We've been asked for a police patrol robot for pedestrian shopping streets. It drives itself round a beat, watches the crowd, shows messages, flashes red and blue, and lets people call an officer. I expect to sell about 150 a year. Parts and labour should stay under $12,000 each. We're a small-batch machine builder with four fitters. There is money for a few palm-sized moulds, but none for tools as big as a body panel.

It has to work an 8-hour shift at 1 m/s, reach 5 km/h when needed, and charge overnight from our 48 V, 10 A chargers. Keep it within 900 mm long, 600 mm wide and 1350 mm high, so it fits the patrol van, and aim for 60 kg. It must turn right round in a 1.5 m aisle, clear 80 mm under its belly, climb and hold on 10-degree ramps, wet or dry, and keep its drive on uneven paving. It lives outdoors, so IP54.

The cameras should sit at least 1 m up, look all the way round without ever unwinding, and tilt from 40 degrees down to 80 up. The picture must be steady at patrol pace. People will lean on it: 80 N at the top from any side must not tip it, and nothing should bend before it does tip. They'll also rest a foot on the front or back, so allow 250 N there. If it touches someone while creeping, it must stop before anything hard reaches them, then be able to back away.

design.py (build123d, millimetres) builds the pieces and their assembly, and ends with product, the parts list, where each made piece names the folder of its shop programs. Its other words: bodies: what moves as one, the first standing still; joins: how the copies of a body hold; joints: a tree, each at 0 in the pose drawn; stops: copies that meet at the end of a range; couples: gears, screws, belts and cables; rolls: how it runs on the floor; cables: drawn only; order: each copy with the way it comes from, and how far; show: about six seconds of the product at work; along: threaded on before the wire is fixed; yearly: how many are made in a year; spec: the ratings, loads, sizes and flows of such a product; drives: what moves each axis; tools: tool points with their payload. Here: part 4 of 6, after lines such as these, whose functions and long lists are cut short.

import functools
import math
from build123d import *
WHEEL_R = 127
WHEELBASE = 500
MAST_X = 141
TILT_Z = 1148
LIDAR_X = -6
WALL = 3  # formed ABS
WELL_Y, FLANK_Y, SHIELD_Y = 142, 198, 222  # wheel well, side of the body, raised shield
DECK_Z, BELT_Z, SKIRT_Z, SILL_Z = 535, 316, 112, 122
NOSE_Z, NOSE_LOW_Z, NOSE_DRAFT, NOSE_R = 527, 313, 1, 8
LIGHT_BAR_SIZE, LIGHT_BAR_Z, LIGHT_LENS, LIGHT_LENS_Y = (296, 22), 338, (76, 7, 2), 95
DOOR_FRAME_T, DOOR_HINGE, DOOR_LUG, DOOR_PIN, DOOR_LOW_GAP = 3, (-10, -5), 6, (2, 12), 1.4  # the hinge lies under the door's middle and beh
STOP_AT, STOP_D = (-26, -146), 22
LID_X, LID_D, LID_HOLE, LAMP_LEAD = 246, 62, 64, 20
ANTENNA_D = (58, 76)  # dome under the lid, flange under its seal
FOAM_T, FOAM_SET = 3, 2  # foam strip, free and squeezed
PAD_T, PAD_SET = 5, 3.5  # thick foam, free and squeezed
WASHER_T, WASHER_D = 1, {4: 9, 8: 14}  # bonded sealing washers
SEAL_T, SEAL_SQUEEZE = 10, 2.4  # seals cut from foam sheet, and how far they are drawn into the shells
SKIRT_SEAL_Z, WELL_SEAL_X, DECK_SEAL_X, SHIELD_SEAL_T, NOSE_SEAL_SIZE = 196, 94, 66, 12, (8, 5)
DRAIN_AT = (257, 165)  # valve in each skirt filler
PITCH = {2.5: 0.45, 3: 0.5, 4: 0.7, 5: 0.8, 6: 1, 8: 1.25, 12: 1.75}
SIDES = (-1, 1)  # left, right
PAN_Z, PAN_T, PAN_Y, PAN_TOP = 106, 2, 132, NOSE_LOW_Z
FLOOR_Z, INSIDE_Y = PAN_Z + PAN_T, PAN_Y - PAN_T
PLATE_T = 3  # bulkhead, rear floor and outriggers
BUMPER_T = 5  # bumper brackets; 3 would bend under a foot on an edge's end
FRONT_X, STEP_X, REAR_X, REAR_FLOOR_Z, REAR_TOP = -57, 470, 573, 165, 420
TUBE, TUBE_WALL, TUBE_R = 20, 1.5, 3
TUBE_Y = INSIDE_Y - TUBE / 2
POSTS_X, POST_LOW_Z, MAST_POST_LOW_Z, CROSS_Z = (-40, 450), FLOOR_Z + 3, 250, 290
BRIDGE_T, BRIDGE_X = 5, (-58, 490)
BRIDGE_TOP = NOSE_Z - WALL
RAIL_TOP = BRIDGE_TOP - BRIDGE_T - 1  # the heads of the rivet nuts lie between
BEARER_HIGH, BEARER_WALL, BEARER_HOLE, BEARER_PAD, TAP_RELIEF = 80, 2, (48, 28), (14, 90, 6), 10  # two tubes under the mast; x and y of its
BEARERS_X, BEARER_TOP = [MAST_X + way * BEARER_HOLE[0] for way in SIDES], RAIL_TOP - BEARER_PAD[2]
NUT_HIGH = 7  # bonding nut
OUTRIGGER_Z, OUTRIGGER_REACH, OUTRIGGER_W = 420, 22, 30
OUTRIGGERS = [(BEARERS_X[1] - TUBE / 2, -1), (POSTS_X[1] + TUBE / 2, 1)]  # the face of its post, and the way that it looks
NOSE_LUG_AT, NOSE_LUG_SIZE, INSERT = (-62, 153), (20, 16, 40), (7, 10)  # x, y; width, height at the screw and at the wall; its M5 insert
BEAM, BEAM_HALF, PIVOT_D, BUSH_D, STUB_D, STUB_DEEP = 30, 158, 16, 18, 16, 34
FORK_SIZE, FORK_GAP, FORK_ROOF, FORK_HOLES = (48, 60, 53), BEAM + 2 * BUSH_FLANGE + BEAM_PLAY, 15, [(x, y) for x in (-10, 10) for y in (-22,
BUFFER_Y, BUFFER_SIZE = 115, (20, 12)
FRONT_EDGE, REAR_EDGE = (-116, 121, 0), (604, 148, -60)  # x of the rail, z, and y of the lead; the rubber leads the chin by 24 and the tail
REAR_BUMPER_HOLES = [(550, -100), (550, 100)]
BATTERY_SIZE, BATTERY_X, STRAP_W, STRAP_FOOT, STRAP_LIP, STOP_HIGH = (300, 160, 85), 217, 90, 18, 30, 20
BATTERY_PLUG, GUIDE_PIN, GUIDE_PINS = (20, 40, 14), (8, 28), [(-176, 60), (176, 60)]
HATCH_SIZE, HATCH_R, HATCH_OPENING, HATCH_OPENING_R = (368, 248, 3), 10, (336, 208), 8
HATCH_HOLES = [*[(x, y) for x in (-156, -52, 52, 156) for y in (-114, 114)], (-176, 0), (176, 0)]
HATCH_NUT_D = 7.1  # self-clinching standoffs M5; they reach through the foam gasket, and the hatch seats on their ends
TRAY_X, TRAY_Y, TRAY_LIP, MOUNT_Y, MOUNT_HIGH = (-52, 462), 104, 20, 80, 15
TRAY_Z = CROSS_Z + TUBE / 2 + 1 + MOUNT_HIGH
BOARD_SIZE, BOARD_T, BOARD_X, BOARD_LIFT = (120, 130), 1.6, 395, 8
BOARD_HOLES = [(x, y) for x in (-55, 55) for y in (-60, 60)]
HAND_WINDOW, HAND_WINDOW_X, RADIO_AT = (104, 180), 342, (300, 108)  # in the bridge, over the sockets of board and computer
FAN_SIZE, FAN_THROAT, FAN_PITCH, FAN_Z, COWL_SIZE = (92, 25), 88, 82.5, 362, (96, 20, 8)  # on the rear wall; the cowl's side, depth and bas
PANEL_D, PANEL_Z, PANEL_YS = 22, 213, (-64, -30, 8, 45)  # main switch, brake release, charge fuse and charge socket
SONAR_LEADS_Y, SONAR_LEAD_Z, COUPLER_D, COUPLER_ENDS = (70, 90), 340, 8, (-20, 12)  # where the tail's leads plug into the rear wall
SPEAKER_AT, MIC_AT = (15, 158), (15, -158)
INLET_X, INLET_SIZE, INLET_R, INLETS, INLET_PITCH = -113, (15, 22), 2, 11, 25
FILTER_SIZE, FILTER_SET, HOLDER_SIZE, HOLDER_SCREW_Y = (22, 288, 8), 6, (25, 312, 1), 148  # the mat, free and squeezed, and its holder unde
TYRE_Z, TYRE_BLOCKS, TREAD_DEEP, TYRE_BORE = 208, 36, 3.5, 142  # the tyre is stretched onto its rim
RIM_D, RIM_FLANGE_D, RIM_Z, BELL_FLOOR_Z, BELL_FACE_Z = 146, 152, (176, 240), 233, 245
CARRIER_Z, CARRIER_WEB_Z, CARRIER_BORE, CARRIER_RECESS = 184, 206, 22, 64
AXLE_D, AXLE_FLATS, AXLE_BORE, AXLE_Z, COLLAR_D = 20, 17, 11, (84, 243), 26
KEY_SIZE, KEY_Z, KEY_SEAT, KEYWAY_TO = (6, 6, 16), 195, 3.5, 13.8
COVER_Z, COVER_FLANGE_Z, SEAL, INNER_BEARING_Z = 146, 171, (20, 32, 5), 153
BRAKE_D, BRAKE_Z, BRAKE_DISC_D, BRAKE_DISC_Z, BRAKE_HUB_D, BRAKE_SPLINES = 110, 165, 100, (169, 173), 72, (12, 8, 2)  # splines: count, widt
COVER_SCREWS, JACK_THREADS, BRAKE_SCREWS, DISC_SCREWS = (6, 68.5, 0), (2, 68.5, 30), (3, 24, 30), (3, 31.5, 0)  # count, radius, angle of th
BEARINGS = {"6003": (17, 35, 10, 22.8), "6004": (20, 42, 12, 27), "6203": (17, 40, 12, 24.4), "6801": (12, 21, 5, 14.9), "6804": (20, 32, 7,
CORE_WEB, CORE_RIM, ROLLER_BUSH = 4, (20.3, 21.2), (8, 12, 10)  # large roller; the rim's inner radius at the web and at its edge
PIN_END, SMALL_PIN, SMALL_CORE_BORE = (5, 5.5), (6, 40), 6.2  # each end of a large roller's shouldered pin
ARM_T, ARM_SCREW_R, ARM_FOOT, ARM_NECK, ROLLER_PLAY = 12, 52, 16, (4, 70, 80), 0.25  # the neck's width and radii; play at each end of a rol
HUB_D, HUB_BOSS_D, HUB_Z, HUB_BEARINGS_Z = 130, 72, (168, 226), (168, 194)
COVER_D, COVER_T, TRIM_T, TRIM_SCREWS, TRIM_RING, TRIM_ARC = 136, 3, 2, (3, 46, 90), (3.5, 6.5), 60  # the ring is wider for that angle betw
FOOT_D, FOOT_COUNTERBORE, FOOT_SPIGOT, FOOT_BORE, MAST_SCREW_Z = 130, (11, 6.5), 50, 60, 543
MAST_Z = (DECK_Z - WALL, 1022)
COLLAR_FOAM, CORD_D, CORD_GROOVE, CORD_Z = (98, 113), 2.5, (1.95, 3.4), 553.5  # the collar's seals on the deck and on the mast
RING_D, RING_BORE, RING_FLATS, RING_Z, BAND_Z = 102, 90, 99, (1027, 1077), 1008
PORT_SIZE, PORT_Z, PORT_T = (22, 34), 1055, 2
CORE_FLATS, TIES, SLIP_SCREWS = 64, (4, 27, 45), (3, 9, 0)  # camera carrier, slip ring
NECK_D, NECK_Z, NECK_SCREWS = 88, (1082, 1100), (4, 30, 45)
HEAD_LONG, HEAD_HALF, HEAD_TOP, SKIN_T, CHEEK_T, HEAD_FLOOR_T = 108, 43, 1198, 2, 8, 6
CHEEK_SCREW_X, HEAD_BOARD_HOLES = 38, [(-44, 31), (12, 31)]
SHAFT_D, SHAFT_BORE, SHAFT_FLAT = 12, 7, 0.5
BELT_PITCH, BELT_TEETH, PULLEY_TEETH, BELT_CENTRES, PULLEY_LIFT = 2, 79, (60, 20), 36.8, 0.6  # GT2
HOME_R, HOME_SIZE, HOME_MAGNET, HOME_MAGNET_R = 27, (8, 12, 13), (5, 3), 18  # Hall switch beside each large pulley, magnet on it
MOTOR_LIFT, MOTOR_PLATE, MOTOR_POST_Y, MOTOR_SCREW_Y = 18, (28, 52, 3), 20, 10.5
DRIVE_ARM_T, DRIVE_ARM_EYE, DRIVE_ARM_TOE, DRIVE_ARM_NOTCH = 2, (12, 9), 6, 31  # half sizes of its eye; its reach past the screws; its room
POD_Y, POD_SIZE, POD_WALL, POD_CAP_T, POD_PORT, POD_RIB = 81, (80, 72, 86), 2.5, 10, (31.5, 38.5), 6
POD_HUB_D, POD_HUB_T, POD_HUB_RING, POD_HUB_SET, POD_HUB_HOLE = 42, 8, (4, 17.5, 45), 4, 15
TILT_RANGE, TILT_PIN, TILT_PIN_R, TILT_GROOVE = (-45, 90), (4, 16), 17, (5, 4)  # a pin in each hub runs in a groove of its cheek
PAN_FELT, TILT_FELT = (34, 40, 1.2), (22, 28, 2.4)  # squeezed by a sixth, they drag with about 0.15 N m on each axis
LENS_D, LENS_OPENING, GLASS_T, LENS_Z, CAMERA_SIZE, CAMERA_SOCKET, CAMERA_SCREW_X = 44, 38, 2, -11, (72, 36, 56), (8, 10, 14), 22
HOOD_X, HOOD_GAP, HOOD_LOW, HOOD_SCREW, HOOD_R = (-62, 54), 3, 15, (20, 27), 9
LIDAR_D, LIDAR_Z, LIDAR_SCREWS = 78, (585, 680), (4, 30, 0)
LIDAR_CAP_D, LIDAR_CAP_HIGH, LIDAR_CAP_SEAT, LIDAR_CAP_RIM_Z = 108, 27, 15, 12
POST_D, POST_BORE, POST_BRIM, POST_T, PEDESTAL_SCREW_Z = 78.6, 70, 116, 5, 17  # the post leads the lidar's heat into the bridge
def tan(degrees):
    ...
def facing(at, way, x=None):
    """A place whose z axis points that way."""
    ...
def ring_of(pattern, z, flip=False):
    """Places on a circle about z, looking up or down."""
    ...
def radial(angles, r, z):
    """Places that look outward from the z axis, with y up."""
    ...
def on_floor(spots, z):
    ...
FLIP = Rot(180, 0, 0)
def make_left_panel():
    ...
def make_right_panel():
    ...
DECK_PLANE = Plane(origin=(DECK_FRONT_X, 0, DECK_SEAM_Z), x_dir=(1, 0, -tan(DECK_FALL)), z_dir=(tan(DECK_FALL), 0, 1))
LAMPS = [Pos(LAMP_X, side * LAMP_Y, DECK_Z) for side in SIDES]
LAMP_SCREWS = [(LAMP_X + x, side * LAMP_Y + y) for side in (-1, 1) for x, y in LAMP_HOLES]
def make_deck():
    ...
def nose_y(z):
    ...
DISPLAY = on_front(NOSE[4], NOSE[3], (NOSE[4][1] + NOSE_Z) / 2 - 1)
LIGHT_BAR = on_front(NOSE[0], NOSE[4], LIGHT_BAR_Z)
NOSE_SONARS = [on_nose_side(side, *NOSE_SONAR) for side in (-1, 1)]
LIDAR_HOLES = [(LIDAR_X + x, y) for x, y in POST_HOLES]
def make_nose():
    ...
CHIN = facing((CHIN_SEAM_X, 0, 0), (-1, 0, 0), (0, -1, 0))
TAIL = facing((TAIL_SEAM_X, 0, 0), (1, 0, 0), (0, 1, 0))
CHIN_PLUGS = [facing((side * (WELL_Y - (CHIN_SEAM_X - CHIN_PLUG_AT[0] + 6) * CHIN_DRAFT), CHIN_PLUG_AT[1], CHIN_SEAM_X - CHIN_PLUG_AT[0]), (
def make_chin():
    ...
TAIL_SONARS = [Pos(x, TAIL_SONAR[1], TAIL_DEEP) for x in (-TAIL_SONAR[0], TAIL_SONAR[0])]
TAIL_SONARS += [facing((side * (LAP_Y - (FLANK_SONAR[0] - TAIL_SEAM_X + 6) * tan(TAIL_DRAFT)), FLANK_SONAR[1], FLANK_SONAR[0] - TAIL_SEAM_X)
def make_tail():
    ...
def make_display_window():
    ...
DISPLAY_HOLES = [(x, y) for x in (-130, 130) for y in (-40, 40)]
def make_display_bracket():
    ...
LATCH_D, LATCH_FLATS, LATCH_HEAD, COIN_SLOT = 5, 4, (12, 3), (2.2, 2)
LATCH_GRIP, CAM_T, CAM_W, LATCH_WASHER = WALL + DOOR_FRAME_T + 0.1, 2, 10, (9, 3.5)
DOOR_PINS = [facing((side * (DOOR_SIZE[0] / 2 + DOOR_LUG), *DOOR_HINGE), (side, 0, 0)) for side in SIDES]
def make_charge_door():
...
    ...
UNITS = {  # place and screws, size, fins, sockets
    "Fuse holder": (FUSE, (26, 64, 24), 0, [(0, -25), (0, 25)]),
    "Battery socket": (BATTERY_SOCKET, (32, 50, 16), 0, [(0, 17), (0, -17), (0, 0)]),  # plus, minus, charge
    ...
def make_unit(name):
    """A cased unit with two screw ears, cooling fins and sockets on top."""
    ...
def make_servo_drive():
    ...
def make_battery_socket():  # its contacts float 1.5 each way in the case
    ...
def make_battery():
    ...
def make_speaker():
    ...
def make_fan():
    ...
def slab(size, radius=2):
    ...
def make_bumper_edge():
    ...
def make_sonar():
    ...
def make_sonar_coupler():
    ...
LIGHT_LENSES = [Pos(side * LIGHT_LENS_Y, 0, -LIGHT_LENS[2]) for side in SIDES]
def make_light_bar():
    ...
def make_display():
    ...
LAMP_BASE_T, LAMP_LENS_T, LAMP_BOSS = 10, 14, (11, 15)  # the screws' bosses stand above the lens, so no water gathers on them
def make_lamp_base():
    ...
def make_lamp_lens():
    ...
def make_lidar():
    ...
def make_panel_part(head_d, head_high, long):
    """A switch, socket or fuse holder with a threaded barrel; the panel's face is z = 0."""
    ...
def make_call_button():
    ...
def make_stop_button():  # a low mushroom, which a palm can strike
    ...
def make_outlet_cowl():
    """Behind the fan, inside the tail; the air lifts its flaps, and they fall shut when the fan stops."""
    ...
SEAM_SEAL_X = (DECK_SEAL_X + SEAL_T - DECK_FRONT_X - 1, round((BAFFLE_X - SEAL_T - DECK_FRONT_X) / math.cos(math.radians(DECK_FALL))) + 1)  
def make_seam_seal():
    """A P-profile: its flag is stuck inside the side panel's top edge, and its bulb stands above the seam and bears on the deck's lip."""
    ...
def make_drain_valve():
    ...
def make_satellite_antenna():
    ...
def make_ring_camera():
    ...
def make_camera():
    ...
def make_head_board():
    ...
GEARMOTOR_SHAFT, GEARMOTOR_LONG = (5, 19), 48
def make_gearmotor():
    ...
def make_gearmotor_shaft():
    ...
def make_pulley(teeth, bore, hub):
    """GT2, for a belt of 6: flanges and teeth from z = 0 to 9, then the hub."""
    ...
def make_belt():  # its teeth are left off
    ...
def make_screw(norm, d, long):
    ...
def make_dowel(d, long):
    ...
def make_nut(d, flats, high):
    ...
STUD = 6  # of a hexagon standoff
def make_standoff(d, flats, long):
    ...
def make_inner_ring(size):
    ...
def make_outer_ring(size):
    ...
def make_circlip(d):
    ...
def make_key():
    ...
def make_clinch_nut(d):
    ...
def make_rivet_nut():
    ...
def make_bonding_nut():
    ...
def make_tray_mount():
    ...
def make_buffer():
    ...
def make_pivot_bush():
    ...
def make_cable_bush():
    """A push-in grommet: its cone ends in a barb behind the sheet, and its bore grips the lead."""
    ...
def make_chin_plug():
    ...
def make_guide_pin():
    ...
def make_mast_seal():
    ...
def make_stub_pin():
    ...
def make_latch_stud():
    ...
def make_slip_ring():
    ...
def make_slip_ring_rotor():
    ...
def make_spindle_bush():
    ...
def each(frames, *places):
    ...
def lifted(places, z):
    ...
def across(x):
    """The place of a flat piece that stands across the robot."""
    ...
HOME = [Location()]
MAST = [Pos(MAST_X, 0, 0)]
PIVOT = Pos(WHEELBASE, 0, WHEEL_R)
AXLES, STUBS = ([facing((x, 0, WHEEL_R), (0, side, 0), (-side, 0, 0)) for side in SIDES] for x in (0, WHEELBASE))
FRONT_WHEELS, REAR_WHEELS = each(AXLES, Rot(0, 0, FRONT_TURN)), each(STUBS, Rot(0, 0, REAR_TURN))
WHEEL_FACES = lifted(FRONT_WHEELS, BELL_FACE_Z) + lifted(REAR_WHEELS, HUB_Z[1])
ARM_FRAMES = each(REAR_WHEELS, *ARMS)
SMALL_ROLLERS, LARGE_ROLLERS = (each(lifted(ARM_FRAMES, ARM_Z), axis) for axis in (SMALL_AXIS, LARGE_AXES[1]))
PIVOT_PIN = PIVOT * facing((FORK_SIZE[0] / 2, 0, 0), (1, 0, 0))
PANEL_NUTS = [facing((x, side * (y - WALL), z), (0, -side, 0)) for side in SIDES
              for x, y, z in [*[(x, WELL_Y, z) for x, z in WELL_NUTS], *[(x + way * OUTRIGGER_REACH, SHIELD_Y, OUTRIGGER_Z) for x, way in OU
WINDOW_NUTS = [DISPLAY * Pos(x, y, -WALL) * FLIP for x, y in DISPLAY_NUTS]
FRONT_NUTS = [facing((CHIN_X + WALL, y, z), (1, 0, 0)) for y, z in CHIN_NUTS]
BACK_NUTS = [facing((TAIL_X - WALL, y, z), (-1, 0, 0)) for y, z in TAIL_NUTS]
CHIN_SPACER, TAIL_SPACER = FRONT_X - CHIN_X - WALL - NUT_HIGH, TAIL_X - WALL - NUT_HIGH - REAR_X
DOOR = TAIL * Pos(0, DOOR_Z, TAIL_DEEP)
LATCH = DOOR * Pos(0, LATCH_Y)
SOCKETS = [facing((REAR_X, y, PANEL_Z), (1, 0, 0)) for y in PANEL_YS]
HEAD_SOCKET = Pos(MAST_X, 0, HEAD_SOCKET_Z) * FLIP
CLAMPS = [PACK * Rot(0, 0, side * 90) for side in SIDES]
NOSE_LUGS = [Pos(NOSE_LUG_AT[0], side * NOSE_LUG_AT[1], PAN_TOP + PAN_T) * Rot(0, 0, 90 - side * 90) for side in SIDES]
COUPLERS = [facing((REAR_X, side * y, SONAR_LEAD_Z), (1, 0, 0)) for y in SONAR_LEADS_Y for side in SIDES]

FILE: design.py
LAMP_WASHERS = on_floor(LAMP_SCREWS, DECK_Z + FOAM_SET + LAMP_BASE_T + LAMP_BOSS[1])
POST_WASHERS = on_floor(LIDAR_HOLES, NOSE_Z + PAD_SET + POST_T)
DRIVE_WASHERS = lifted(each(DRIVE[:1], *DRIVE_HOLES), PAN_T)
CAP_WASHERS = each(on_floor(CAP_BOLTS, PAN_Z), FLIP)
LIDAR = Pos(LIDAR_X, 0, LIDAR_Z[0])
LIDAR_CAP = Pos(LIDAR_X, 0, LIDAR_Z[1] - LIDAR_CAP_SEAT)
BOARD = Pos(BOARD_X, 0, TRAY_Z + 2 + BOARD_LIFT) * Rot(0, 0, 180)
STAGES = each(MAST, PAN_STAGE, TILT_STAGE)
MOTORS = each(STAGES, Pos(BELT_CENTRES, 0, MOTOR_LIFT + MOTOR_PLATE[2]))
LARGE_PULLEYS = [stage * Pos(0, 0, PULLEY_LIFT) * Rot(0, 0, turn) for stage, turn in zip(STAGES, (0, 90))]
SMALL_PULLEYS = each(STAGES, Pos(BELT_CENTRES, 0, PULLEY_LIFT))
CHEEKS = [facing((MAST_X, side * CHEEK_Y, TILT_Z), (0, side, 0), (-side, 0, 0)) for side in SIDES]
HEAD_POSTS = [CHEEKS[1] * Pos(-x, y) * FLIP for x, y in HEAD_BOARD_HOLES]
HEAD_BOARD = CHEEKS[1] * Pos(-sum(x for x, _ in HEAD_BOARD_HOLES) / 2, HEAD_BOARD_HOLES[0][1], -STUD) * FLIP
POD_CENTRES = [Pos(MAST_X, side * POD_Y, TILT_Z) for side in SIDES]
PODS = [POD_CENTRES[0] * Rot(0, 0, 180), POD_CENTRES[1]]
POD_HUBS = [PODS[0] * POD_HUB * Rot(0, 0, 180), PODS[1] * POD_HUB]
POD_FRONTS, POD_BACKS = (each(POD_CENTRES, facing((way * POD_SIZE[0] / 2, 0, 0), (way, 0, 0), (0, way, 0))) for way in (-1, 1))

AT = {
    "Floor pan": HOME,
    "Bulkhead": across(FRONT_X),
    "Rear floor": HOME,
    "Nose floor": [Pos(0, 0, PAN_TOP)],
    "Shelf": HOME,
    "Post": [Pos(x, side * TUBE_Y) * Rot(0, -90, 0) for side in SIDES for x in POSTS_X],
    "Cross tube": [Pos(x, 0, CROSS_Z) * Rot(0, 0, 90) for x in POSTS_X],
    "Rail": [Pos(0, side * TUBE_Y, RAIL_TOP - TUBE / 2) for side in SIDES],
    "Mast post": [Pos(x, side * TUBE_Y) * Rot(0, -90, 0) for side in SIDES for x in BEARERS_X],
    "Tie tube": [Pos(BEARERS_X[0], 0, CROSS_Z) * Rot(0, 0, 90)],
    "Mast brace": [facing((0, side * TUBE_Y + PLATE_T / 2, 0), (0, -1, 0), (1, 0, 0)) for side in SIDES],
    "Mast bearer": [Pos(x, 0, BEARER_TOP - BEARER_HIGH / 2) * Rot(0, 0, 90) for x in BEARERS_X],
    "Bearer pad": [Pos(x, 0, BEARER_TOP) for x in BEARERS_X],
    "Outrigger": [facing((x, 0, OUTRIGGER_Z), (0, 0, way * side), (way, 0, 0)) for side in SIDES for x, way in OUTRIGGERS],
    "Rivet nut": on_floor(BRIDGE_HOLES, RAIL_TOP) + on_floor(MOUNTS, CROSS_Z + TUBE / 2),
    "Hatch nut": each(each([HATCH], *on_floor(HATCH_HOLES, PAN_T)), FLIP),
    "Unit nut": each(SHELF_EARS + ears(*SPEAKER), Pos(0, 0, -PAN_T) * FLIP),
    "Rear floor nut": on_floor(REAR_STUDS, REAR_FLOOR_Z + PLATE_T),
    "Bridge": [Pos(0, 0, BRIDGE_TOP - BRIDGE_T)],
    "Axle beam": [Pos(0, 0, FLOOR_Z)],
    "Axle cap": [Pos(0, side * CAP_Y, WHEEL_R + AXLE_FLATS / 2) for side in SIDES],
    "Front bumper": HOME,
    "Rear bumper": HOME,
    "Bumper edge": [facing((edge[0], 0, edge[1]), (way, 0, 0), (0, 1, 0)) for edge, way in ((FRONT_EDGE, -1), (REAR_EDGE, 1))],
    "Pivot fork": [PIVOT],
    "Pivot pin": [PIVOT_PIN],
    "Pivot clip": lifted([PIVOT_PIN], -FORK_SIZE[0] - CLIP[PIVOT_D][1]),
    "Pivot bush": [PIVOT * facing((side * BEAM / 2, 0, 0), (side, 0, 0)) for side in SIDES],
    "Rear beam": [PIVOT],
    "Stub axle": STUBS,
    "Stub pin": lifted(each([PIVOT], *BEAM_PINS), -BEAM),
    "Buffer": [Pos(WHEELBASE, side * BUFFER_Y, REAR_FLOOR_Z) * FLIP for side in SIDES],
    "Left panel": [facing((0, 0, 0), (0, -1, 0), (1, 0, 0))],
    "Right panel": [facing((0, 0, 0), (0, 1, 0), (-1, 0, 0))],
    **dict.fromkeys(("Skirt filler", "Bulge filler", "Skirt seal"), [Pos(0, 0, SKIRT_SEAL_Z + SEAL_T) * FLIP, Pos(0, 0, SKIRT_SEAL_Z)]),
    "Drain valve": [Pos(DRAIN_AT[0], side * DRAIN_AT[1], SKIRT_SEAL_Z + SEAL_T) for side in SIDES],
    "Well seal": lifted([facing((WELL_SEAL_X + SEAL_T / 2, 0, 0), (side, 0, 0), (0, side, 0)) for side in SIDES], -SEAL_T / 2),
    "Axle seal": lifted(AXLES, PAN_Y),
    "Nose seal": [Pos(0, 0, PAN_TOP + PAN_T)],
    "Shield seal": lifted([facing((0, side * (nose_y(0) + SHIELD_SEAL_T / 4), 0), (0, -1, -side * tan(NOSE_DRAFT)), (1, 0, 0)) for side in SIDES], -SHIELD_SEAL_T / 2),
    "Seam seal": [DECK_PLANE.location * Pos(sum(SEAM_SEAL_X) / 2, side * (SHIELD_Y - WALL)) * Rot(0, 0, 90 - side * 90) for side in SIDES],
    "Deck seal": across(DECK_SEAL_X),
    "Rear baffle": across(BAFFLE_X),
    "Baffle seal": across(BAFFLE_X - SEAL_T),
    **dict.fromkeys(("Nose lug", "Lug insert"), NOSE_LUGS),
    "Deck": HOME,
    "Nose": HOME,
    "Chin": [CHIN],
    "Chin plug": each([CHIN], *CHIN_PLUGS),
    "Tail": [TAIL],
    "Bonding nut": PANEL_NUTS + WINDOW_NUTS + FRONT_NUTS + BACK_NUTS,
    "Chin spacer": lifted(FRONT_NUTS, NUT_HIGH),
    "Tail spacer": lifted(BACK_NUTS, NUT_HIGH),
    "Display window": [DISPLAY],
    "Display bracket": lifted([DISPLAY], -WALL - NUT_HIGH - 2),
    "Display": lifted([DISPLAY], -WALL - NUT_HIGH),
    "Light bar": [LIGHT_BAR],
    "Light bar lens": each([LIGHT_BAR], *LIGHT_LENSES),
    "Sonar": lifted(NOSE_SONARS + each([TAIL], *TAIL_SONARS), 0.12),  # on a film of glue
    **dict.fromkeys(("Door frame", "Charge door"), [DOOR]),
    "Door pin": lifted(each([DOOR], *DOOR_PINS), -DOOR_PIN[1]),
    "Latch stud": [LATCH],
    "Latch washer": lifted([LATCH], -WALL - LATCH_WASHER[1]),
    "Latch cam": lifted([LATCH], -LATCH_GRIP - CAM_T),
    "Latch nut": [LATCH * Pos(0, 0, -LATCH_GRIP - CAM_T) * FLIP],
    "Cable bush": [facing((FRONT_X + PLATE_T, 0, FRONT_LEAD_Z), (1, 0, 0)), Pos(*REAR_LEAD, REAR_FLOOR_Z + PLATE_T)],
    "Sonar coupler": COUPLERS,
    "Coupler nut": each(COUPLERS, Pos(0, 0, -PLATE_T) * FLIP),
    "Stop button": [Pos(*STOP_AT, NOSE_Z)],
    "Main switch": SOCKETS[:1],
    "Brake release": SOCKETS[1:2],
    "Charge fuse": SOCKETS[2:3],
    "Charge socket": SOCKETS[3:],
    "Head socket": [HEAD_SOCKET],
    "Panel nut": [*each(SOCKETS, Pos(0, 0, -PLATE_T) * FLIP), Pos(*STOP_AT, BRIDGE_TOP) * FLIP, Pos(MAST_X, 0, MAST_Z[1])],
    "Speaker": [SPEAKER[0]],
    "Microphone": [Pos(*MIC_AT, PAN_TOP + PAN_T)],
    "Fan": [FAN],
    "Filter holder": [Pos(0, 0, PAN_TOP)],
    "Holder standoff": each(on_floor(HOLDER_HOLES, PAN_TOP + PAN_T), FLIP),
    "Filter mat": [Pos(INLET_X, 0, PAN_TOP - FILTER_SET)],
    "Outlet cowl": [facing((REAR_X, 0, FAN_Z), (1, 0, 0), (0, 1, 0))],
    "Hatch gasket": lifted([HATCH], -FOAM_T),
    "Battery hatch": lifted([PACK], -HATCH_SIZE[2]),
    "Strap nut": each(each([PACK], *on_floor(STRAP_HOLES + BATTERY_STOPS + GUIDE_PINS, -HATCH_SIZE[2])), FLIP),
    "Battery stop": each([PACK], *on_floor(BATTERY_STOPS, 0)),
    "Guide pin": each([PACK], *on_floor(GUIDE_PINS, 0)),
    "Battery": [PACK],
    "Battery pad": lifted(CLAMPS, BATTERY_SIZE[2]),
    "Battery clamp": CLAMPS,
    **{name: [unit[0][0]] for name, unit in UNITS.items()},
    "Tray mount": on_floor(MOUNTS, TRAY_Z - MOUNT_HIGH),
    "Tray": HOME,
    "Tray nut": each(TRAY_EARS, Pos(0, 0, -2) * FLIP),
    "Board standoff": on_floor(BOARD_POSTS, TRAY_Z),
    "Control board": [BOARD],
    "Satellite antenna": [Pos(LID_X, 0, BRIDGE_TOP)],
    "Radio antenna": [Pos(RADIO_AT[0], side * RADIO_AT[1], BRIDGE_TOP) for side in SIDES],
    "Lid seal": [Pos(LID_X, 0, DECK_Z - WALL - FOAM_SET)],
    "Antenna lid": [Pos(LID_X, 0, DECK_Z - WALL)],
    "Lamp pad": lifted(LAMPS, BRIDGE_TOP - DECK_Z),
    "Lamp gasket": LAMPS,
    "Lamp base": lifted(LAMPS, FOAM_SET),
    "Red lens": lifted(LAMPS[:1], FOAM_SET + LAMP_BASE_T),
    "Blue lens": lifted(LAMPS[1:], FOAM_SET + LAMP_BASE_T),
    "Sealing washer": LAMP_WASHERS + POST_WASHERS + DRIVE_WASHERS,
    "Cap washer": CAP_WASHERS,
    **dict.fromkeys(("Pedestal", "Lidar post", "Lidar gasket"), [Pos(LIDAR_X, 0, NOSE_Z)]),
    "Lidar": [LIDAR],
    "Lidar cap": [LIDAR_CAP],

    "Cap insert": [LIDAR_CAP * CAP_INSERT],
    **dict.fromkeys(("Motor axle", "Stator carrier", "Stator core", "Stator coils", "Brake body", "Encoder reader"), AXLES),
    "Motor key": each(AXLES, *radial([90], CARRIER_BORE / 2 - KEY_SEAT, KEY_Z)),
    "Axle plug": lifted(AXLES, AXLE_Z[1] - 8),  # caught behind the wheel cover
    "Carrier clip": lifted(AXLES, CARRIER_WEB_Z),
    "Cover clip": lifted(AXLES, INNER_BEARING_Z - CLIP[AXLE_D][1]),
    **dict.fromkeys(("Motor bell", "Motor cover", "Magnet ring", "Brake hub", "Brake disc"), FRONT_WHEELS),
    "Encoder ring": lifted(FRONT_WHEELS, BELL_FLOOR_Z - 3),
    "Shaft seal": lifted(AXLES, COVER_Z),
    **dict.fromkeys(("Cover bearing inner", "Cover bearing outer"), lifted(AXLES, INNER_BEARING_Z)),
    **dict.fromkeys(("Bell bearing inner", "Bell bearing outer"), lifted(AXLES, OUTER_BEARING_Z)),
    "Tyre": lifted(FRONT_WHEELS, TYRE_Z),
    "Roller hub": REAR_WHEELS,
    **dict.fromkeys(("Hub bearing inner", "Hub bearing outer"), each(STUBS, *[Pos(0, 0, z) for z in HUB_BEARINGS_Z])),
    "Hub spacer": lifted(STUBS, HUB_BEARINGS_Z[0] + BEARINGS["6203"][2]),
    "Hub washer": lifted(STUBS, HUB_NUT_Z),
    "Hub nut": lifted(STUBS, HUB_NUT_Z + 2.5),
    "Roller arm": lifted(ARM_FRAMES, ARM_Z),
    **dict.fromkeys(("Roller core", "Roller tread", "Roller pin"), LARGE_ROLLERS),
    "Roller bush": lifted(LARGE_ROLLERS, -ROLLER_BUSH[2] / 2),
    **dict.fromkeys(("Small roller core", "Small roller tread"), SMALL_ROLLERS),
    "Small roller pin": lifted(SMALL_ROLLERS, -SMALL_PIN[1] / 2),
    "Wheel cover": WHEEL_FACES,
    "Wheel trim": lifted(WHEEL_FACES, COVER_T),
    **dict.fromkeys(("Mast foot", "Mast", "Mast collar", "Mast cap", "Head spigot", "Camera ring", "Ring carrier", "Pan base", "Neck", "Head cover"), MAST),
    "Mast seal": lifted(MAST, CORD_Z),
    "Collar seal": each(MAST, Pos(0, 0, DECK_Z + FOAM_SET) * FLIP),
    "Call button": each(MAST, CALL_BUTTON),
    "Ring window": each(MAST, *radial(PORT_ANGLES, RING_FLATS / 2 - PORT_T, PORT_Z)),
    "Ring camera": each(MAST, *radial(PORT_ANGLES[::2], CORE_FLATS / 2, PORT_Z)),
    "Ring lamp": each(MAST, *radial(PORT_ANGLES[1::2], CORE_FLATS / 2, PORT_Z)),
    "Slip ring": lifted(MAST, BASE_LOW_Z),
    "Slip ring rotor": lifted(MAST, ROTOR_Z),
    "Spindle bush": lifted(MAST, SPINDLE_TOP),
    "Drive tube": MAST,
    "Drive arm": lifted(MAST, DRIVE_ARM_Z),
    **dict.fromkeys(("Pan bearing inner", "Pan bearing outer"), each(MAST, Pos(0, 0, NECK_Z[0]), Pos(0, 0, NECK_Z[1] - BEARINGS["6804"][2]))),
    "Pan seal": lifted(MAST, NECK_Z[0] - 1),
    "Pan clip": lifted(MAST, NECK_Z[1]),
    "Head floor": lifted(MAST, NECK_Z[1]),
    "Cheek": CHEEKS,
    **dict.fromkeys(("Tilt bearing inner", "Tilt bearing outer"), lifted(CHEEKS, CHEEK_T - BEARINGS["6801"][2])),
    "Tilt seal": lifted(CHEEKS, CHEEK_T),
    "Tilt shaft": [facing((MAST_X, 0, TILT_Z), (0, 1, 0), (-1, 0, 0))],
    "Large pulley": LARGE_PULLEYS,
    "Small pulley": SMALL_PULLEYS,
    "Belt": lifted(STAGES, PULLEY_LIFT + 1.5),
    "Motor post": each(STAGES, *on_floor(MOTOR_POSTS, 0)),
    "Motor plate": lifted(MOTORS, -MOTOR_PLATE[2]),
    "Gearmotor": MOTORS,
    "Gearmotor shaft": MOTORS,
    "Home switch": each(STAGES, Pos(-HOME_R, 0)),
    "Home magnet": each(STAGES, Pos(-HOME_MAGNET_R, 0, PULLEY_LIFT + 9)),
    "Head post": HEAD_POSTS,
    "Head board": [HEAD_BOARD],
    "Pod body": PODS,
    "Pod hub": POD_HUBS,
    "Tilt pin": [hub * hole * FLIP for hub, hole in zip(POD_HUBS, HUB_PIN_HOLES)],
    "Pod front": POD_FRONTS,
    "Pod back": POD_BACKS,
    "Pod glass": each(POD_FRONTS[:1], Pos(0, LENS_Z, POD_CAP_T - GLASS_T)),
    "Thermal window": each(POD_FRONTS[1:], Pos(0, LENS_Z, POD_CAP_T - GLASS_T)),
    "Day camera": POD_CENTRES[:1],
    "Thermal camera": POD_CENTRES[1:],
    "Hood spacer": each(PODS, *HOOD_SEATS),
    "Left hood": POD_CENTRES[:1],
    "Right hood": POD_CENTRES[1:],
}

# Every screw and stud carries a nylon patch, which locks it and seals its thread; those of lamps, lidar post, drive and axle caps have a sealing washer too
SOCKET, BUTTON, SUNK, GRUB = "ISO4762", "ISO7380", "ISO10642", "ISO4026"
SCREWS = {  # standard, thread, length, places
    "Axle beam screw": (BUTTON, 6, 20, each(on_floor(AXLE_BOLTS, PAN_Z - BUMPER_T), FLIP)),
    "Axle cap screw": (BUTTON, 8, 40, lifted(CAP_WASHERS, WASHER_T)),
    "Bumper screw": (BUTTON, 6, 12, each(on_floor(REAR_BUMPER_HOLES, REAR_FLOOR_Z - BUMPER_T), FLIP)),
    "Edge screw": (BUTTON, 4, 10, edge_screws(FRONT_EDGE, -1) + edge_screws(REAR_EDGE, 1)),
    "Fork screw": (SOCKET, 6, 16, each([PIVOT], *on_floor(FORK_HOLES, FORK_TOP + PLATE_T))),
    "Pin screw": (GRUB, 4, 6, [PIVOT * PIN_LOCK * Pos(0, 0, 6 + PIVOT_D / 2 - 0.02 - FORK_SIZE[2] + FORK_TOP)]),
    "Shell screw": (BUTTON, 5, 8, [nut * Pos(0, 0, NUT_HIGH + t) for nut, t in zip(PANEL_NUTS, [PAN_T, PAN_T, PLATE_T, PLATE_T] * 2)] + lifted(WINDOW_NUTS, NUT_HIGH + 2)),
    "Nose screw": (BUTTON, 5, 10, each(NOSE_LUGS, Pos(0, 0, -PAN_T) * FLIP)),
    "Spacer screw": (BUTTON, 5, 10, lifted(FRONT_NUTS, NUT_HIGH + CHIN_SPACER + PLATE_T) + lifted(BACK_NUTS, NUT_HIGH + TAIL_SPACER + PLATE_T)),
    "Display screw": (SOCKET, 4, 8, each(AT["Display bracket"], *[Pos(x, y) * FLIP for x, y in DISPLAY_HOLES])),
    "Unit screw": (BUTTON, 4, 8, lifted(SHELF_EARS + ears(*IMU) + ears(*SPEAKER) + TRAY_EARS, EAR_T)),
    "Drive screw": (BUTTON, 4, 10, lifted(DRIVE_WASHERS, WASHER_T)),
    "Fan screw": (SOCKET, 4, 35, each([FAN], *on_floor(FAN_HOLES, FAN_SIZE[1]))),
    "Holder screw": (BUTTON, 4, 8, each(on_floor(HOLDER_HOLES, PAN_TOP - FILTER_SET - HOLDER_SIZE[2]), FLIP)),
    "Strap screw": (BUTTON, 5, 8, each([PACK], *on_floor(STRAP_HOLES, PAN_T))),
    "Hatch screw": (BUTTON, 5, 12, each(each(AT["Battery hatch"], *on_floor(HATCH_HOLES, 0)), FLIP)),
    "Tray screw": (BUTTON, 5, 8, on_floor(MOUNTS, TRAY_Z + 2)),
    "Board screw": (BUTTON, 3, 6, each([BOARD], *on_floor(BOARD_HOLES, BOARD_T)) + lifted(HEAD_POSTS, STUD + BOARD_T)),
    "Locating screw": (SUNK, 5, 16, on_floor(BRIDGE_SUNK, BRIDGE_TOP)),
    "Bridge screw": (BUTTON, 5, 16, on_floor(BRIDGE_FREE, BRIDGE_TOP)),
    "Lamp screw": (BUTTON, 4, 45, lifted(LAMP_WASHERS, WASHER_T)),
    "Post screw": (SOCKET, 4, 20, lifted(POST_WASHERS, WASHER_T)),
    "Lidar cap screw": (GRUB, 3, 12, lifted(each(AT["Lidar cap"], LIDAR_CAP_SCREW), 12 + (LIDAR_D - LIDAR_CAP_D) / 2)),
    "Pedestal screw": (BUTTON, 4, 8, each(AT["Pedestal"], PEDESTAL_SCREW)),
    "Lidar screw": (SOCKET, 4, 12, each([LIDAR], *ring_of(LIDAR_SCREWS, -POST_T, flip=True))),
    "Brake screw": (SOCKET, 4, 30, each(AXLES, *ring_of(BRAKE_SCREWS, CARRIER_WEB_Z))),
    "Disc screw": (BUTTON, 4, 12, each(FRONT_WHEELS, *ring_of(DISC_SCREWS, BRAKE_Z - 6, flip=True))),
    "Motor cover screw": (SOCKET, 4, 16, each(FRONT_WHEELS, *ring_of(COVER_SCREWS, COVER_FLANGE_Z, flip=True))),
    "Arm screw": (SOCKET, 6, 25, each(ARM_FRAMES, Pos(0, ARM_SCREW_R, ARM_Z) * FLIP)),
    "Trim screw": (BUTTON, 3, 10, each(WHEEL_FACES, *ring_of(TRIM_SCREWS, COVER_T + TRIM_T))),
    "Foot screw": (SOCKET, 6, 16, lifted(each(MAST, *FOOT_SCREWS), -FOOT_COUNTERBORE[1])),
    "Mast screw": (BUTTON, 5, 10, each(MAST, *MAST_SCREWS)),
    "Collar screw": (GRUB, 4, 20, each(MAST, COLLAR_SCREW)),
    "Mast cap screw": (GRUB, 5, 10, each(MAST, *BAND_SCREWS[:3])),
    "Mast key screw": (GRUB, 5, 16, each(MAST, BAND_SCREWS[3])),
    "Slip ring screw": (SOCKET, 2.5, 6, each(MAST, *ring_of(SLIP_SCREWS, BASE_LOW_Z - 2, flip=True))),
    "Blanking screw": (BUTTON, 3, 8, each(each(CHEEKS[:1], *CHEEK_POSTS[2:]) + each(CHEEKS[1:], *CHEEK_POSTS[:2]), Pos(0, 0, -CHEEK_T) * FLIP)),  # in the holes that only the other cheek uses
    "Tie screw": (SOCKET, 4, 60, each(MAST, *ring_of(TIES, HEAD_SOCKET_Z, flip=True))),
    "Neck screw": (SUNK, 4, 16, each(MAST, *ring_of(NECK_SCREWS, HEAD_FLOOR_Z))),
    "Cheek screw": (BUTTON, 3, 12, each(MAST, *each(on_floor(CHEEK_HOLES, NECK_Z[1]), FLIP))),
    "Head cover screw": (BUTTON, 3, 8, each(MAST, *on_floor(HEAD_COVER_HOLES, HEAD_TOP))),
    "Gearmotor screw": (SUNK, 3, 8, each(AT["Motor plate"], *GEARMOTOR_HOLES)),
    "Motor plate screw": (BUTTON, 3, 10, each(AT["Drive arm"], *on_floor(MOTOR_POSTS, DRIVE_ARM_T)) + lifted(AT["Motor post"][2:], MOTOR_LIFT + MOTOR_PLATE[2])),
    "Pulley screw": (GRUB, 4, 5, each(LARGE_PULLEYS, *radial([0], SHAFT_D / 2 - SHAFT_FLAT + 5, 12.5)) + each(SMALL_PULLEYS, *radial([0], GEARMOTOR_SHAFT[0] / 2 - SHAFT_FLAT + 5, 12.5))),
    "Pod hub screw": (SUNK, 3, 10, each(PODS, *POD_HUB_SCREWS)),
    "Pod set screw": (GRUB, 4, 16, each(AT["Pod hub"], *radial([180], SHAFT_D / 2 - SHAFT_FLAT + 16, POD_HUB_SET))),
    "Camera screw": (BUTTON, 3, 8, each(PODS, *CAMERA_SCREWS)),
    "Pod screw": (SUNK, 3, 16, each(POD_FRONTS + POD_BACKS, *on_floor(POD_PORTS, POD_CAP_T))),
    "Hood screw": (BUTTON, 3, 10, lifted(AT["Hood spacer"], HOOD_GAP + SKIN_T)),
}
AT.update({name: screw[3] for name, screw in SCREWS.items()})


def copies(name, piece):
    return [place * piece for place in AT[name]]


def screws(name):
    return copies(name, make_screw(*SCREWS[name][:3]))


if __name__ == "__main__":
    assembly = Compound(children=[
        *copies("Floor pan", make_floor_pan()),  # Floor pan
        *copies("Bulkhead", make_bulkhead()),  # Bulkhead
        *copies("Rear floor", make_rear_floor()),  # Rear floor
        *copies("Nose floor", make_nose_floor()),  # Nose floor
        *copies("Shelf", make_shelf()),  # Shelf
        *copies("Post", make_post()),  # Post
        *copies("Cross tube", make_cross_tube()),  # Cross tube
        *copies("Rail", make_rail()),  # Rail
        *copies("Mast bearer", make_mast_bearer()),  # Mast bearer
        *copies("Bearer pad", make_bearer_pad()),  # Bearer pad
        *copies("Mast post", make_mast_post()),  # Mast post
        *copies("Tie tube", make_tie_tube()),  # Tie tube
        *copies("Mast brace", make_mast_brace()),  # Mast brace
        *copies("Outrigger", make_outrigger()),  # Outrigger
        *copies("Rivet nut", make_rivet_nut()),  # Rivet nut
        *copies("Hatch nut", sleeve(5, HATCH_NUT_D, PAN_T + FOAM_SET)),  # Hatch nut
        *copies("Unit nut", make_clinch_nut(4)),  # Unit nut
        *copies("Rear floor nut", make_clinch_nut(6)),  # Rear floor nut
        *copies("Bridge", make_bridge()),  # Bridge
        *copies("Axle beam", make_axle_beam()),  # Axle beam
        *copies("Axle cap", make_axle_cap()),  # Axle cap
        *copies("Cap washer", sleeve(8, WASHER_D[8], WASHER_T)),  # Cap washer
        *copies("Front bumper", make_front_bumper()),  # Front bumper
        *copies("Rear bumper", make_rear_bumper()),  # Rear bumper
        *copies("Bumper edge", make_bumper_edge()),  # Bumper edge
        *copies("Pivot fork", make_pivot_fork()),  # Pivot fork
        *copies("Pivot pin", make_pivot_pin()),  # Pivot pin
        *copies("Pivot clip", make_circlip(PIVOT_D)),  # Pivot clip
        *copies("Pivot bush", make_pivot_bush()),  # Pivot bush
        *copies("Rear beam", make_rear_beam()),  # Rear beam
        *copies("Stub axle", make_stub_axle()),  # Stub axle
        *copies("Stub pin", make_stub_pin()),  # Stub pin
        *copies("Buffer", make_buffer()),  # Buffer
        *copies("Left panel", make_left_panel()),  # Left panel
        *copies("Right panel", make_right_panel()),  # Right panel
        *copies("Skirt filler", make_skirt_filler()),  # Skirt filler
        *copies("Bulge filler", make_bulge_filler()),  # Bulge filler
        *copies("Skirt seal", make_skirt_seal()),  # Skirt seal
        *copies("Drain valve", make_drain_valve()),  # Drain valve
        *copies("Well seal", make_well_seal()),  # Well seal
        *copies("Axle seal", sleeve(AXLE_D - 2, 34, FOAM_T)),  # Axle seal
        *copies("Nose seal", make_nose_seal()),  # Nose seal
        *copies("Shield seal", make_shield_seal()),  # Shield seal
        *copies("Seam seal", make_seam_seal()),  # Seam seal
        *copies("Deck seal", make_deck_seal()),  # Deck seal
        *copies("Rear baffle", make_rear_baffle()),  # Rear baffle
        *copies("Baffle seal", make_baffle_seal()),  # Baffle seal
        *copies("Deck", make_deck()),  # Deck
        *copies("Nose", make_nose()),  # Nose
        *copies("Nose lug", make_nose_lug()),  # Nose lug
        *copies("Lug insert", sleeve(5, *INSERT)),  # Lug insert
        *copies("Chin", make_chin()),  # Chin
        *copies("Chin plug", make_chin_plug()),  # Chin plug
        *copies("Tail", make_tail()),  # Tail
        *copies("Bonding nut", make_bonding_nut()),  # Bonding nut
        *copies("Chin spacer", make_standoff(5, 8, CHIN_SPACER)),  # Chin spacer
        *copies("Tail spacer", make_standoff(5, 8, TAIL_SPACER)),  # Tail spacer
        *copies("Display window", make_display_window()),  # Display window
        *copies("Display bracket", make_display_bracket()),  # Display bracket
        *copies("Display", make_display()),  # Display
        *copies("Light bar", make_light_bar()),  # Light bar
        *copies("Light bar lens", slab(LIGHT_LENS)),  # Light bar lens
        *copies("Sonar", make_sonar()),  # Sonar
        *copies("Sonar coupler", make_sonar_coupler()),  # Sonar coupler
        *copies("Coupler nut", make_nut(COUPLER_D, 11, 3)),  # Coupler nut
        *copies("Sonar hub", make_unit("Sonar hub")),  # Sonar hub
        *copies("Door frame", make_door_frame()),  # Door frame
        *copies("Charge door", make_charge_door()),  # Charge door
        *copies("Door pin", make_dowel(*DOOR_PIN)),  # Door pin
        *copies("Latch stud", make_latch_stud()),  # Latch stud
        *copies("Latch washer", sleeve(LATCH_D + 0.2, *LATCH_WASHER)),  # Latch washer
        *copies("Latch cam", make_latch_cam()),  # Latch cam
        *copies("Latch nut", make_nut(4, 7, 3.2)),  # Latch nut
        *copies("Cable bush", make_cable_bush()),  # Cable bush
        *copies("Stop button", make_stop_button()),  # Stop button
        *copies("Main switch", make_panel_part(28, 14, 30)),  # Main switch
        *copies("Brake release", make_panel_part(28, 10, 30)),  # Brake release
        *copies("Charge fuse", make_panel_part(26, 22, 30)),  # Charge fuse
        *copies("Charge socket", make_panel_part(28, 6, 30)),  # Charge socket
        *copies("Head socket", make_panel_part(28, 6, 20)),  # Head socket
        *copies("Panel nut", make_nut(PANEL_D, 25, 3)),  # Panel nut
        *copies("Speaker", make_speaker()),  # Speaker
        *copies("Microphone", sleeve(0, 10, 5)),  # Microphone
        *copies("Fan", make_fan()),  # Fan
        *copies("Filter mat", slab(FILTER_SIZE)),  # Filter mat
        *copies("Filter holder", make_filter_holder()),  # Filter holder
        *copies("Holder standoff", sleeve(4, HOLDER_STANDOFF_D, PAN_T + FILTER_SET)),  # Holder standoff
        *copies("Outlet cowl", make_outlet_cowl()),  # Outlet cowl
        *copies("Hatch gasket", make_hatch_gasket()),  # Hatch gasket
        *copies("Battery hatch", make_battery_hatch()),  # Battery hatch
        *copies("Strap nut", make_clinch_nut(5)),  # Strap nut
        *copies("Battery stop", make_standoff(5, 8, STOP_HIGH)),  # Battery stop
        *copies("Battery", make_battery()),  # Battery
        *copies("Battery socket", make_battery_socket()),  # Battery socket
        *copies("Guide pin", make_guide_pin()),  # Guide pin
        *copies("Battery pad", make_battery_pad()),  # Battery pad
        *copies("Battery clamp", make_battery_clamp()),  # Battery clamp
        *copies("Fuse holder", make_unit("Fuse holder")),  # Fuse holder
        *copies("Converter", make_unit("Converter")),  # Converter
        *copies("Contactor", make_unit("Contactor")),  # Contactor
        *copies("Charge guard", make_unit("Charge guard")),  # Charge guard
        *copies("Edge monitor", make_unit("Edge monitor")),  # Edge monitor
        *copies("Standby cell", make_unit("Standby cell")),  # Standby cell
        *copies("Servo drive", make_servo_drive()),  # Servo drive
        *copies("Computer", make_unit("Computer")),  # Computer
        *copies("Router", make_unit("Router")),  # Router

        *copies("Inertial unit", make_unit("Inertial unit")),  # Inertial unit
        *copies("Tray mount", make_tray_mount()),  # Tray mount
        *copies("Tray", make_tray()),  # Tray
        *copies("Tray nut", make_clinch_nut(4)),  # Tray nut
        *copies("Board standoff", sleeve(3, 4.2, BOARD_LIFT + 2)),  # Board standoff
        *copies("Control board", make_control_board()),  # Control board
        *copies("Satellite antenna", make_satellite_antenna()),  # Satellite antenna
        *copies("Radio antenna", slab((60, 16, 6))),  # Radio antenna
        *copies("Lid seal", sleeve(*ANTENNA_D, FOAM_T)),  # Lid seal
        *copies("Antenna lid", make_antenna_lid()),  # Antenna lid
        *copies("Lamp pad", make_lamp_pad()),  # Lamp pad
        *copies("Lamp gasket", make_lamp_gasket()),  # Lamp gasket
        *copies("Lamp base", make_lamp_base()),  # Lamp base
        *copies("Red lens", make_lamp_lens()),  # Red lens
        *copies("Blue lens", make_lamp_lens()),  # Blue lens
        *copies("Sealing washer", sleeve(4, WASHER_D[4], WASHER_T)),  # Sealing washer
        *copies("Pedestal", make_pedestal()),  # Pedestal
        *copies("Lidar post", make_lidar_post()),  # Lidar post
        *copies("Lidar gasket", make_lidar_gasket()),  # Lidar gasket
        *copies("Lidar", make_lidar()),  # Lidar
        *copies("Lidar cap", make_lidar_cap()),  # Lidar cap
        *copies("Cap insert", sleeve(3, *CAP_INSERT_SIZE)),  # Cap insert
        *copies("Motor axle", make_motor_axle()),  # Motor axle
        *copies("Stator carrier", make_stator_carrier()),  # Stator carrier
        *copies("Stator core", make_stator_core()),  # Stator core
        *copies("Stator coils", make_stator_coils()),  # Stator coils
        *copies("Brake body", make_brake_body()),  # Brake body
        *copies("Encoder reader", make_encoder_reader()),  # Encoder reader
        *copies("Motor key", make_key()),  # Motor key
        *copies("Axle plug", sleeve(0, AXLE_BORE + 1.4, 8)),  # Axle plug
        *copies("Carrier clip", make_circlip(CARRIER_BORE)),  # Carrier clip
        *copies("Cover clip", make_circlip(AXLE_D)),  # Cover clip
        *copies("Motor bell", make_motor_bell()),  # Motor bell
        *copies("Motor cover", make_motor_cover()),  # Motor cover
        *copies("Magnet ring", make_magnet_ring()),  # Magnet ring
        *copies("Brake hub", make_brake_hub()),  # Brake hub
        *copies("Brake disc", make_brake_disc()),  # Brake disc
        *copies("Encoder ring", sleeve(52, 68, 3)),  # Encoder ring
        *copies("Shaft seal", sleeve(*SEAL)),  # Shaft seal
        *copies("Cover bearing inner", make_inner_ring("6004")),  # Cover bearing inner
        *copies("Cover bearing outer", make_outer_ring("6004")),  # Cover bearing outer
        *copies("Bell bearing inner", make_inner_ring("6003")),  # Bell bearing inner
        *copies("Bell bearing outer", make_outer_ring("6003")),  # Bell bearing outer
        *copies("Tyre", make_tyre()),  # Tyre
        *copies("Roller hub", make_roller_hub()),  # Roller hub
        *copies("Hub bearing inner", make_inner_ring("6203")),  # Hub bearing inner
        *copies("Hub bearing outer", make_outer_ring("6203")),  # Hub bearing outer
        *copies("Hub spacer", make_hub_spacer()),  # Hub spacer
        *copies("Hub washer", sleeve(13, 24, 2.5)),  # Hub washer
        *copies("Hub nut", make_nut(12, 18, 14.4)),  # Hub nut
        *copies("Roller arm", make_roller_arm()),  # Roller arm
        *copies("Roller core", make_roller_core()),  # Roller core
        *copies("Roller tread", make_roller_tread()),  # Roller tread
        *copies("Roller bush", sleeve(ROLLER_BUSH[0] + 0.04, ROLLER_BUSH[1] + 0.04, ROLLER_BUSH[2])),  # Roller bush
        *copies("Roller pin", make_roller_pin()),  # Roller pin
        *copies("Small roller core", make_small_roller_core()),  # Small roller core
        *copies("Small roller tread", make_small_roller_tread()),  # Small roller tread
        *copies("Small roller pin", make_dowel(*SMALL_PIN)),  # Small roller pin
        *copies("Wheel cover", make_wheel_cover()),  # Wheel cover
        *copies("Wheel trim", make_wheel_trim()),  # Wheel trim
        *copies("Mast foot", make_mast_foot()),  # Mast foot
        *copies("Mast", make_mast()),  # Mast
        *copies("Mast collar", make_mast_collar()),  # Mast collar
        *copies("Mast cap", make_mast_cap()),  # Mast cap
        *copies("Head spigot", make_head_spigot()),  # Head spigot
        *copies("Camera ring", make_camera_ring()),  # Camera ring
        *copies("Ring carrier", make_ring_carrier()),  # Ring carrier
        *copies("Pan base", make_pan_base()),  # Pan base
        *copies("Neck", make_neck()),  # Neck
        *copies("Head cover", make_head_cover()),  # Head cover
        *copies("Mast seal", make_mast_seal()),  # Mast seal
        *copies("Collar seal", sleeve(*COLLAR_FOAM, FOAM_T)),  # Collar seal
        *copies("Call button", make_call_button()),  # Call button
        *copies("Ring window", make_ring_window()),  # Ring window
        *copies("Ring camera", make_ring_camera()),  # Ring camera
        *copies("Ring lamp", slab((14, 24, 10))),  # Ring lamp
        *copies("Slip ring", make_slip_ring()),  # Slip ring
        *copies("Slip ring rotor", make_slip_ring_rotor()),  # Slip ring rotor
        *copies("Spindle bush", make_spindle_bush()),  # Spindle bush
        *copies("Drive tube", make_drive_tube()),  # Drive tube
        *copies("Drive arm", make_drive_arm()),  # Drive arm
        *copies("Pan bearing inner", make_inner_ring("6804")),  # Pan bearing inner
        *copies("Pan bearing outer", make_outer_ring("6804")),  # Pan bearing outer
        *copies("Pan seal", sleeve(*PAN_FELT)),  # Pan seal
        *copies("Pan clip", make_circlip(20)),  # Pan clip
        *copies("Head floor", make_head_floor()),  # Head floor
        *copies("Cheek", make_cheek()),  # Cheek
        *copies("Tilt bearing inner", make_inner_ring("6801")),  # Tilt bearing inner
        *copies("Tilt bearing outer", make_outer_ring("6801")),  # Tilt bearing outer
        *copies("Tilt seal", sleeve(*TILT_FELT)),  # Tilt seal
        *copies("Tilt shaft", make_tilt_shaft()),  # Tilt shaft
        *copies("Large pulley", make_pulley(PULLEY_TEETH[0], SHAFT_D, 20)),  # Large pulley
        *copies("Small pulley", make_pulley(PULLEY_TEETH[1], GEARMOTOR_SHAFT[0], 16)),  # Small pulley
        *copies("Belt", make_belt()),  # Belt
        *copies("Motor post", make_standoff(3, 5.5, MOTOR_LIFT)),  # Motor post
        *copies("Motor plate", make_motor_plate()),  # Motor plate
        *copies("Gearmotor", make_gearmotor()),  # Gearmotor
        *copies("Gearmotor shaft", make_gearmotor_shaft()),  # Gearmotor shaft
        *copies("Home switch", slab(HOME_SIZE, 1)),  # Home switch
        *copies("Home magnet", sleeve(0, *HOME_MAGNET)),  # Home magnet
        *copies("Head post", make_standoff(3, 5.5, STUD)),  # Head post
        *copies("Head board", make_head_board()),  # Head board
        *copies("Pod body", make_pod_body()),  # Pod body
        *copies("Pod hub", make_pod_hub()),  # Pod hub
        *copies("Pod front", make_pod_front()),  # Pod front
        *copies("Pod back", make_pod_back()),  # Pod back
        *copies("Pod glass", sleeve(0, LENS_D - 0.4, GLASS_T)),  # Pod glass
        *copies("Thermal window", sleeve(0, LENS_D - 0.4, GLASS_T)),  # Thermal window
        *copies("Tilt pin", make_dowel(*TILT_PIN)),  # Tilt pin
        *copies("Day camera", make_camera()),  # Day camera
        *copies("Thermal camera", make_camera()),  # Thermal camera
        *copies("Hood spacer", sleeve(3.2, 6, HOOD_GAP)),  # Hood spacer
        *copies("Left hood", make_left_hood()),  # Left hood
        *copies("Right hood", make_right_hood()),  # Right hood
        *screws("Axle beam screw"),  # Axle beam screw
        *screws("Axle cap screw"),  # Axle cap screw
        *screws("Bumper screw"),  # Bumper screw
        *screws("Edge screw"),  # Edge screw
        *screws("Fork screw"),  # Fork screw
        *screws("Pin screw"),  # Pin screw
        *screws("Shell screw"),  # Shell screw
        *screws("Nose screw"),  # Nose screw
        *screws("Spacer screw"),  # Spacer screw
        *screws("Display screw"),  # Display screw
        *screws("Unit screw"),  # Unit screw
        *screws("Fan screw"),  # Fan screw
        *screws("Drive screw"),  # Drive screw
        *screws("Holder screw"),  # Holder screw
        *screws("Strap screw"),  # Strap screw
        *screws("Hatch screw"),  # Hatch screw
        *screws("Tray screw"),  # Tray screw
        *screws("Board screw"),  # Board screw
        *screws("Bridge screw"),  # Bridge screw
        *screws("Locating screw"),  # Locating screw
        *screws("Lamp screw"),  # Lamp screw
        *screws("Post screw"),  # Post screw
        *screws("Pedestal screw"),  # Pedestal screw
        *screws("Lidar screw"),  # Lidar screw
        *screws("Lidar cap screw"),  # Lidar cap screw
        *screws("Brake screw"),  # Brake screw
        *screws("Disc screw"),  # Disc screw
        *screws("Motor cover screw"),  # Motor cover screw
        *screws("Arm screw"),  # Arm screw
        *screws("Trim screw"),  # Trim screw
        *screws("Foot screw"),  # Foot screw
        *screws("Mast screw"),  # Mast screw
        *screws("Collar screw"),  # Collar screw
        *screws("Mast cap screw"),  # Mast cap screw
        *screws("Mast key screw"),  # Mast key screw
        *screws("Slip ring screw"),  # Slip ring screw
        *screws("Blanking screw"),  # Blanking screw
        *screws("Tie screw"),  # Tie screw
        *screws("Neck screw"),  # Neck screw
        *screws("Cheek screw"),  # Cheek screw
        *screws("Head cover screw"),  # Head cover screw
        *screws("Gearmotor screw"),  # Gearmotor screw
        *screws("Motor plate screw"),  # Motor plate screw
        *screws("Pulley screw"),  # Pulley screw
        *screws("Pod hub screw"),  # Pod hub screw
        *screws("Pod set screw"),  # Pod set screw
        *screws("Camera screw"),  # Camera screw
        *screws("Pod screw"),  # Pod screw
        *screws("Hood screw"),  # Hood screw
    ])


# ================================================================ the product
def names(name, *numbers):
    """Those copies of a piece, or all of them."""
    return [f"{name}-{k}" for k in numbers or range(1, len(AT[name]) + 1)]


def share(k, *pieces, of=2):
    """The k-th share of each piece's copies: with two shares, 0 is the left side and 1 the right."""
    return [copy for name in pieces for copy in names(name)[k * len(AT[name]) // of:(k + 1) * len(AT[name]) // of]]


def whole(*pieces):
    return share(0, *pieces, of=1)


def place_of(copy):
    name, _, number = copy.rpartition("-")
    return AT[name][int(number) - 1]


def spot(place, x=0, y=0, z=0):
    return [round(v, 3) for v in (place * Pos(x, y, z)).position]


def way_of(place, x=0, y=0, z=1):
    return [round(v, 5) for v in (place * Pos(x, y, z)).position - place.position]


def made(name, material, finish):
    return {name: {"folder": name.lower().replace(" ", "_"), "material": material, "finish": finish}}


def thread(male, d, start, end, pitch=None):
    return {"male": male, "d": d, "pitch": pitch or PITCH[d], "from": start, "to": end}


def sockets_in(places, d, depth):
    return [thread(False, d, spot(place), spot(place, z=-depth)) for place in places]


def bought(name, what, material, finish, grams, threads=(), **more):
    return {name: {"bought": what, "material": material, "finish": finish, "grams": grams, **({"threads": list(threads)} if threads else {}), **more}}


def standoff_threads(d, long):
    return [thread(True, d, [0, 0, 0], [0, 0, -STUD]), thread(False, d, [0, 0, long], [0, 0, long - min(10, long - 1)])]


STEEL, STRONG_STEEL, ALLOY, SHEET_ALLOY, STAINLESS = "mild steel S235", "structural steel S355", "aluminium 6061-T6", "aluminium 5052-H32", "stainless steel 304"
WHITE, BLUE, BLACK, ZINC = "#f1f1ee paint", "#1d3f9e paint", "black paint", "zinc steel"
BARREL = [thread(True, PANEL_D, [0, 0, 0], [0, 0, -12], 1)]
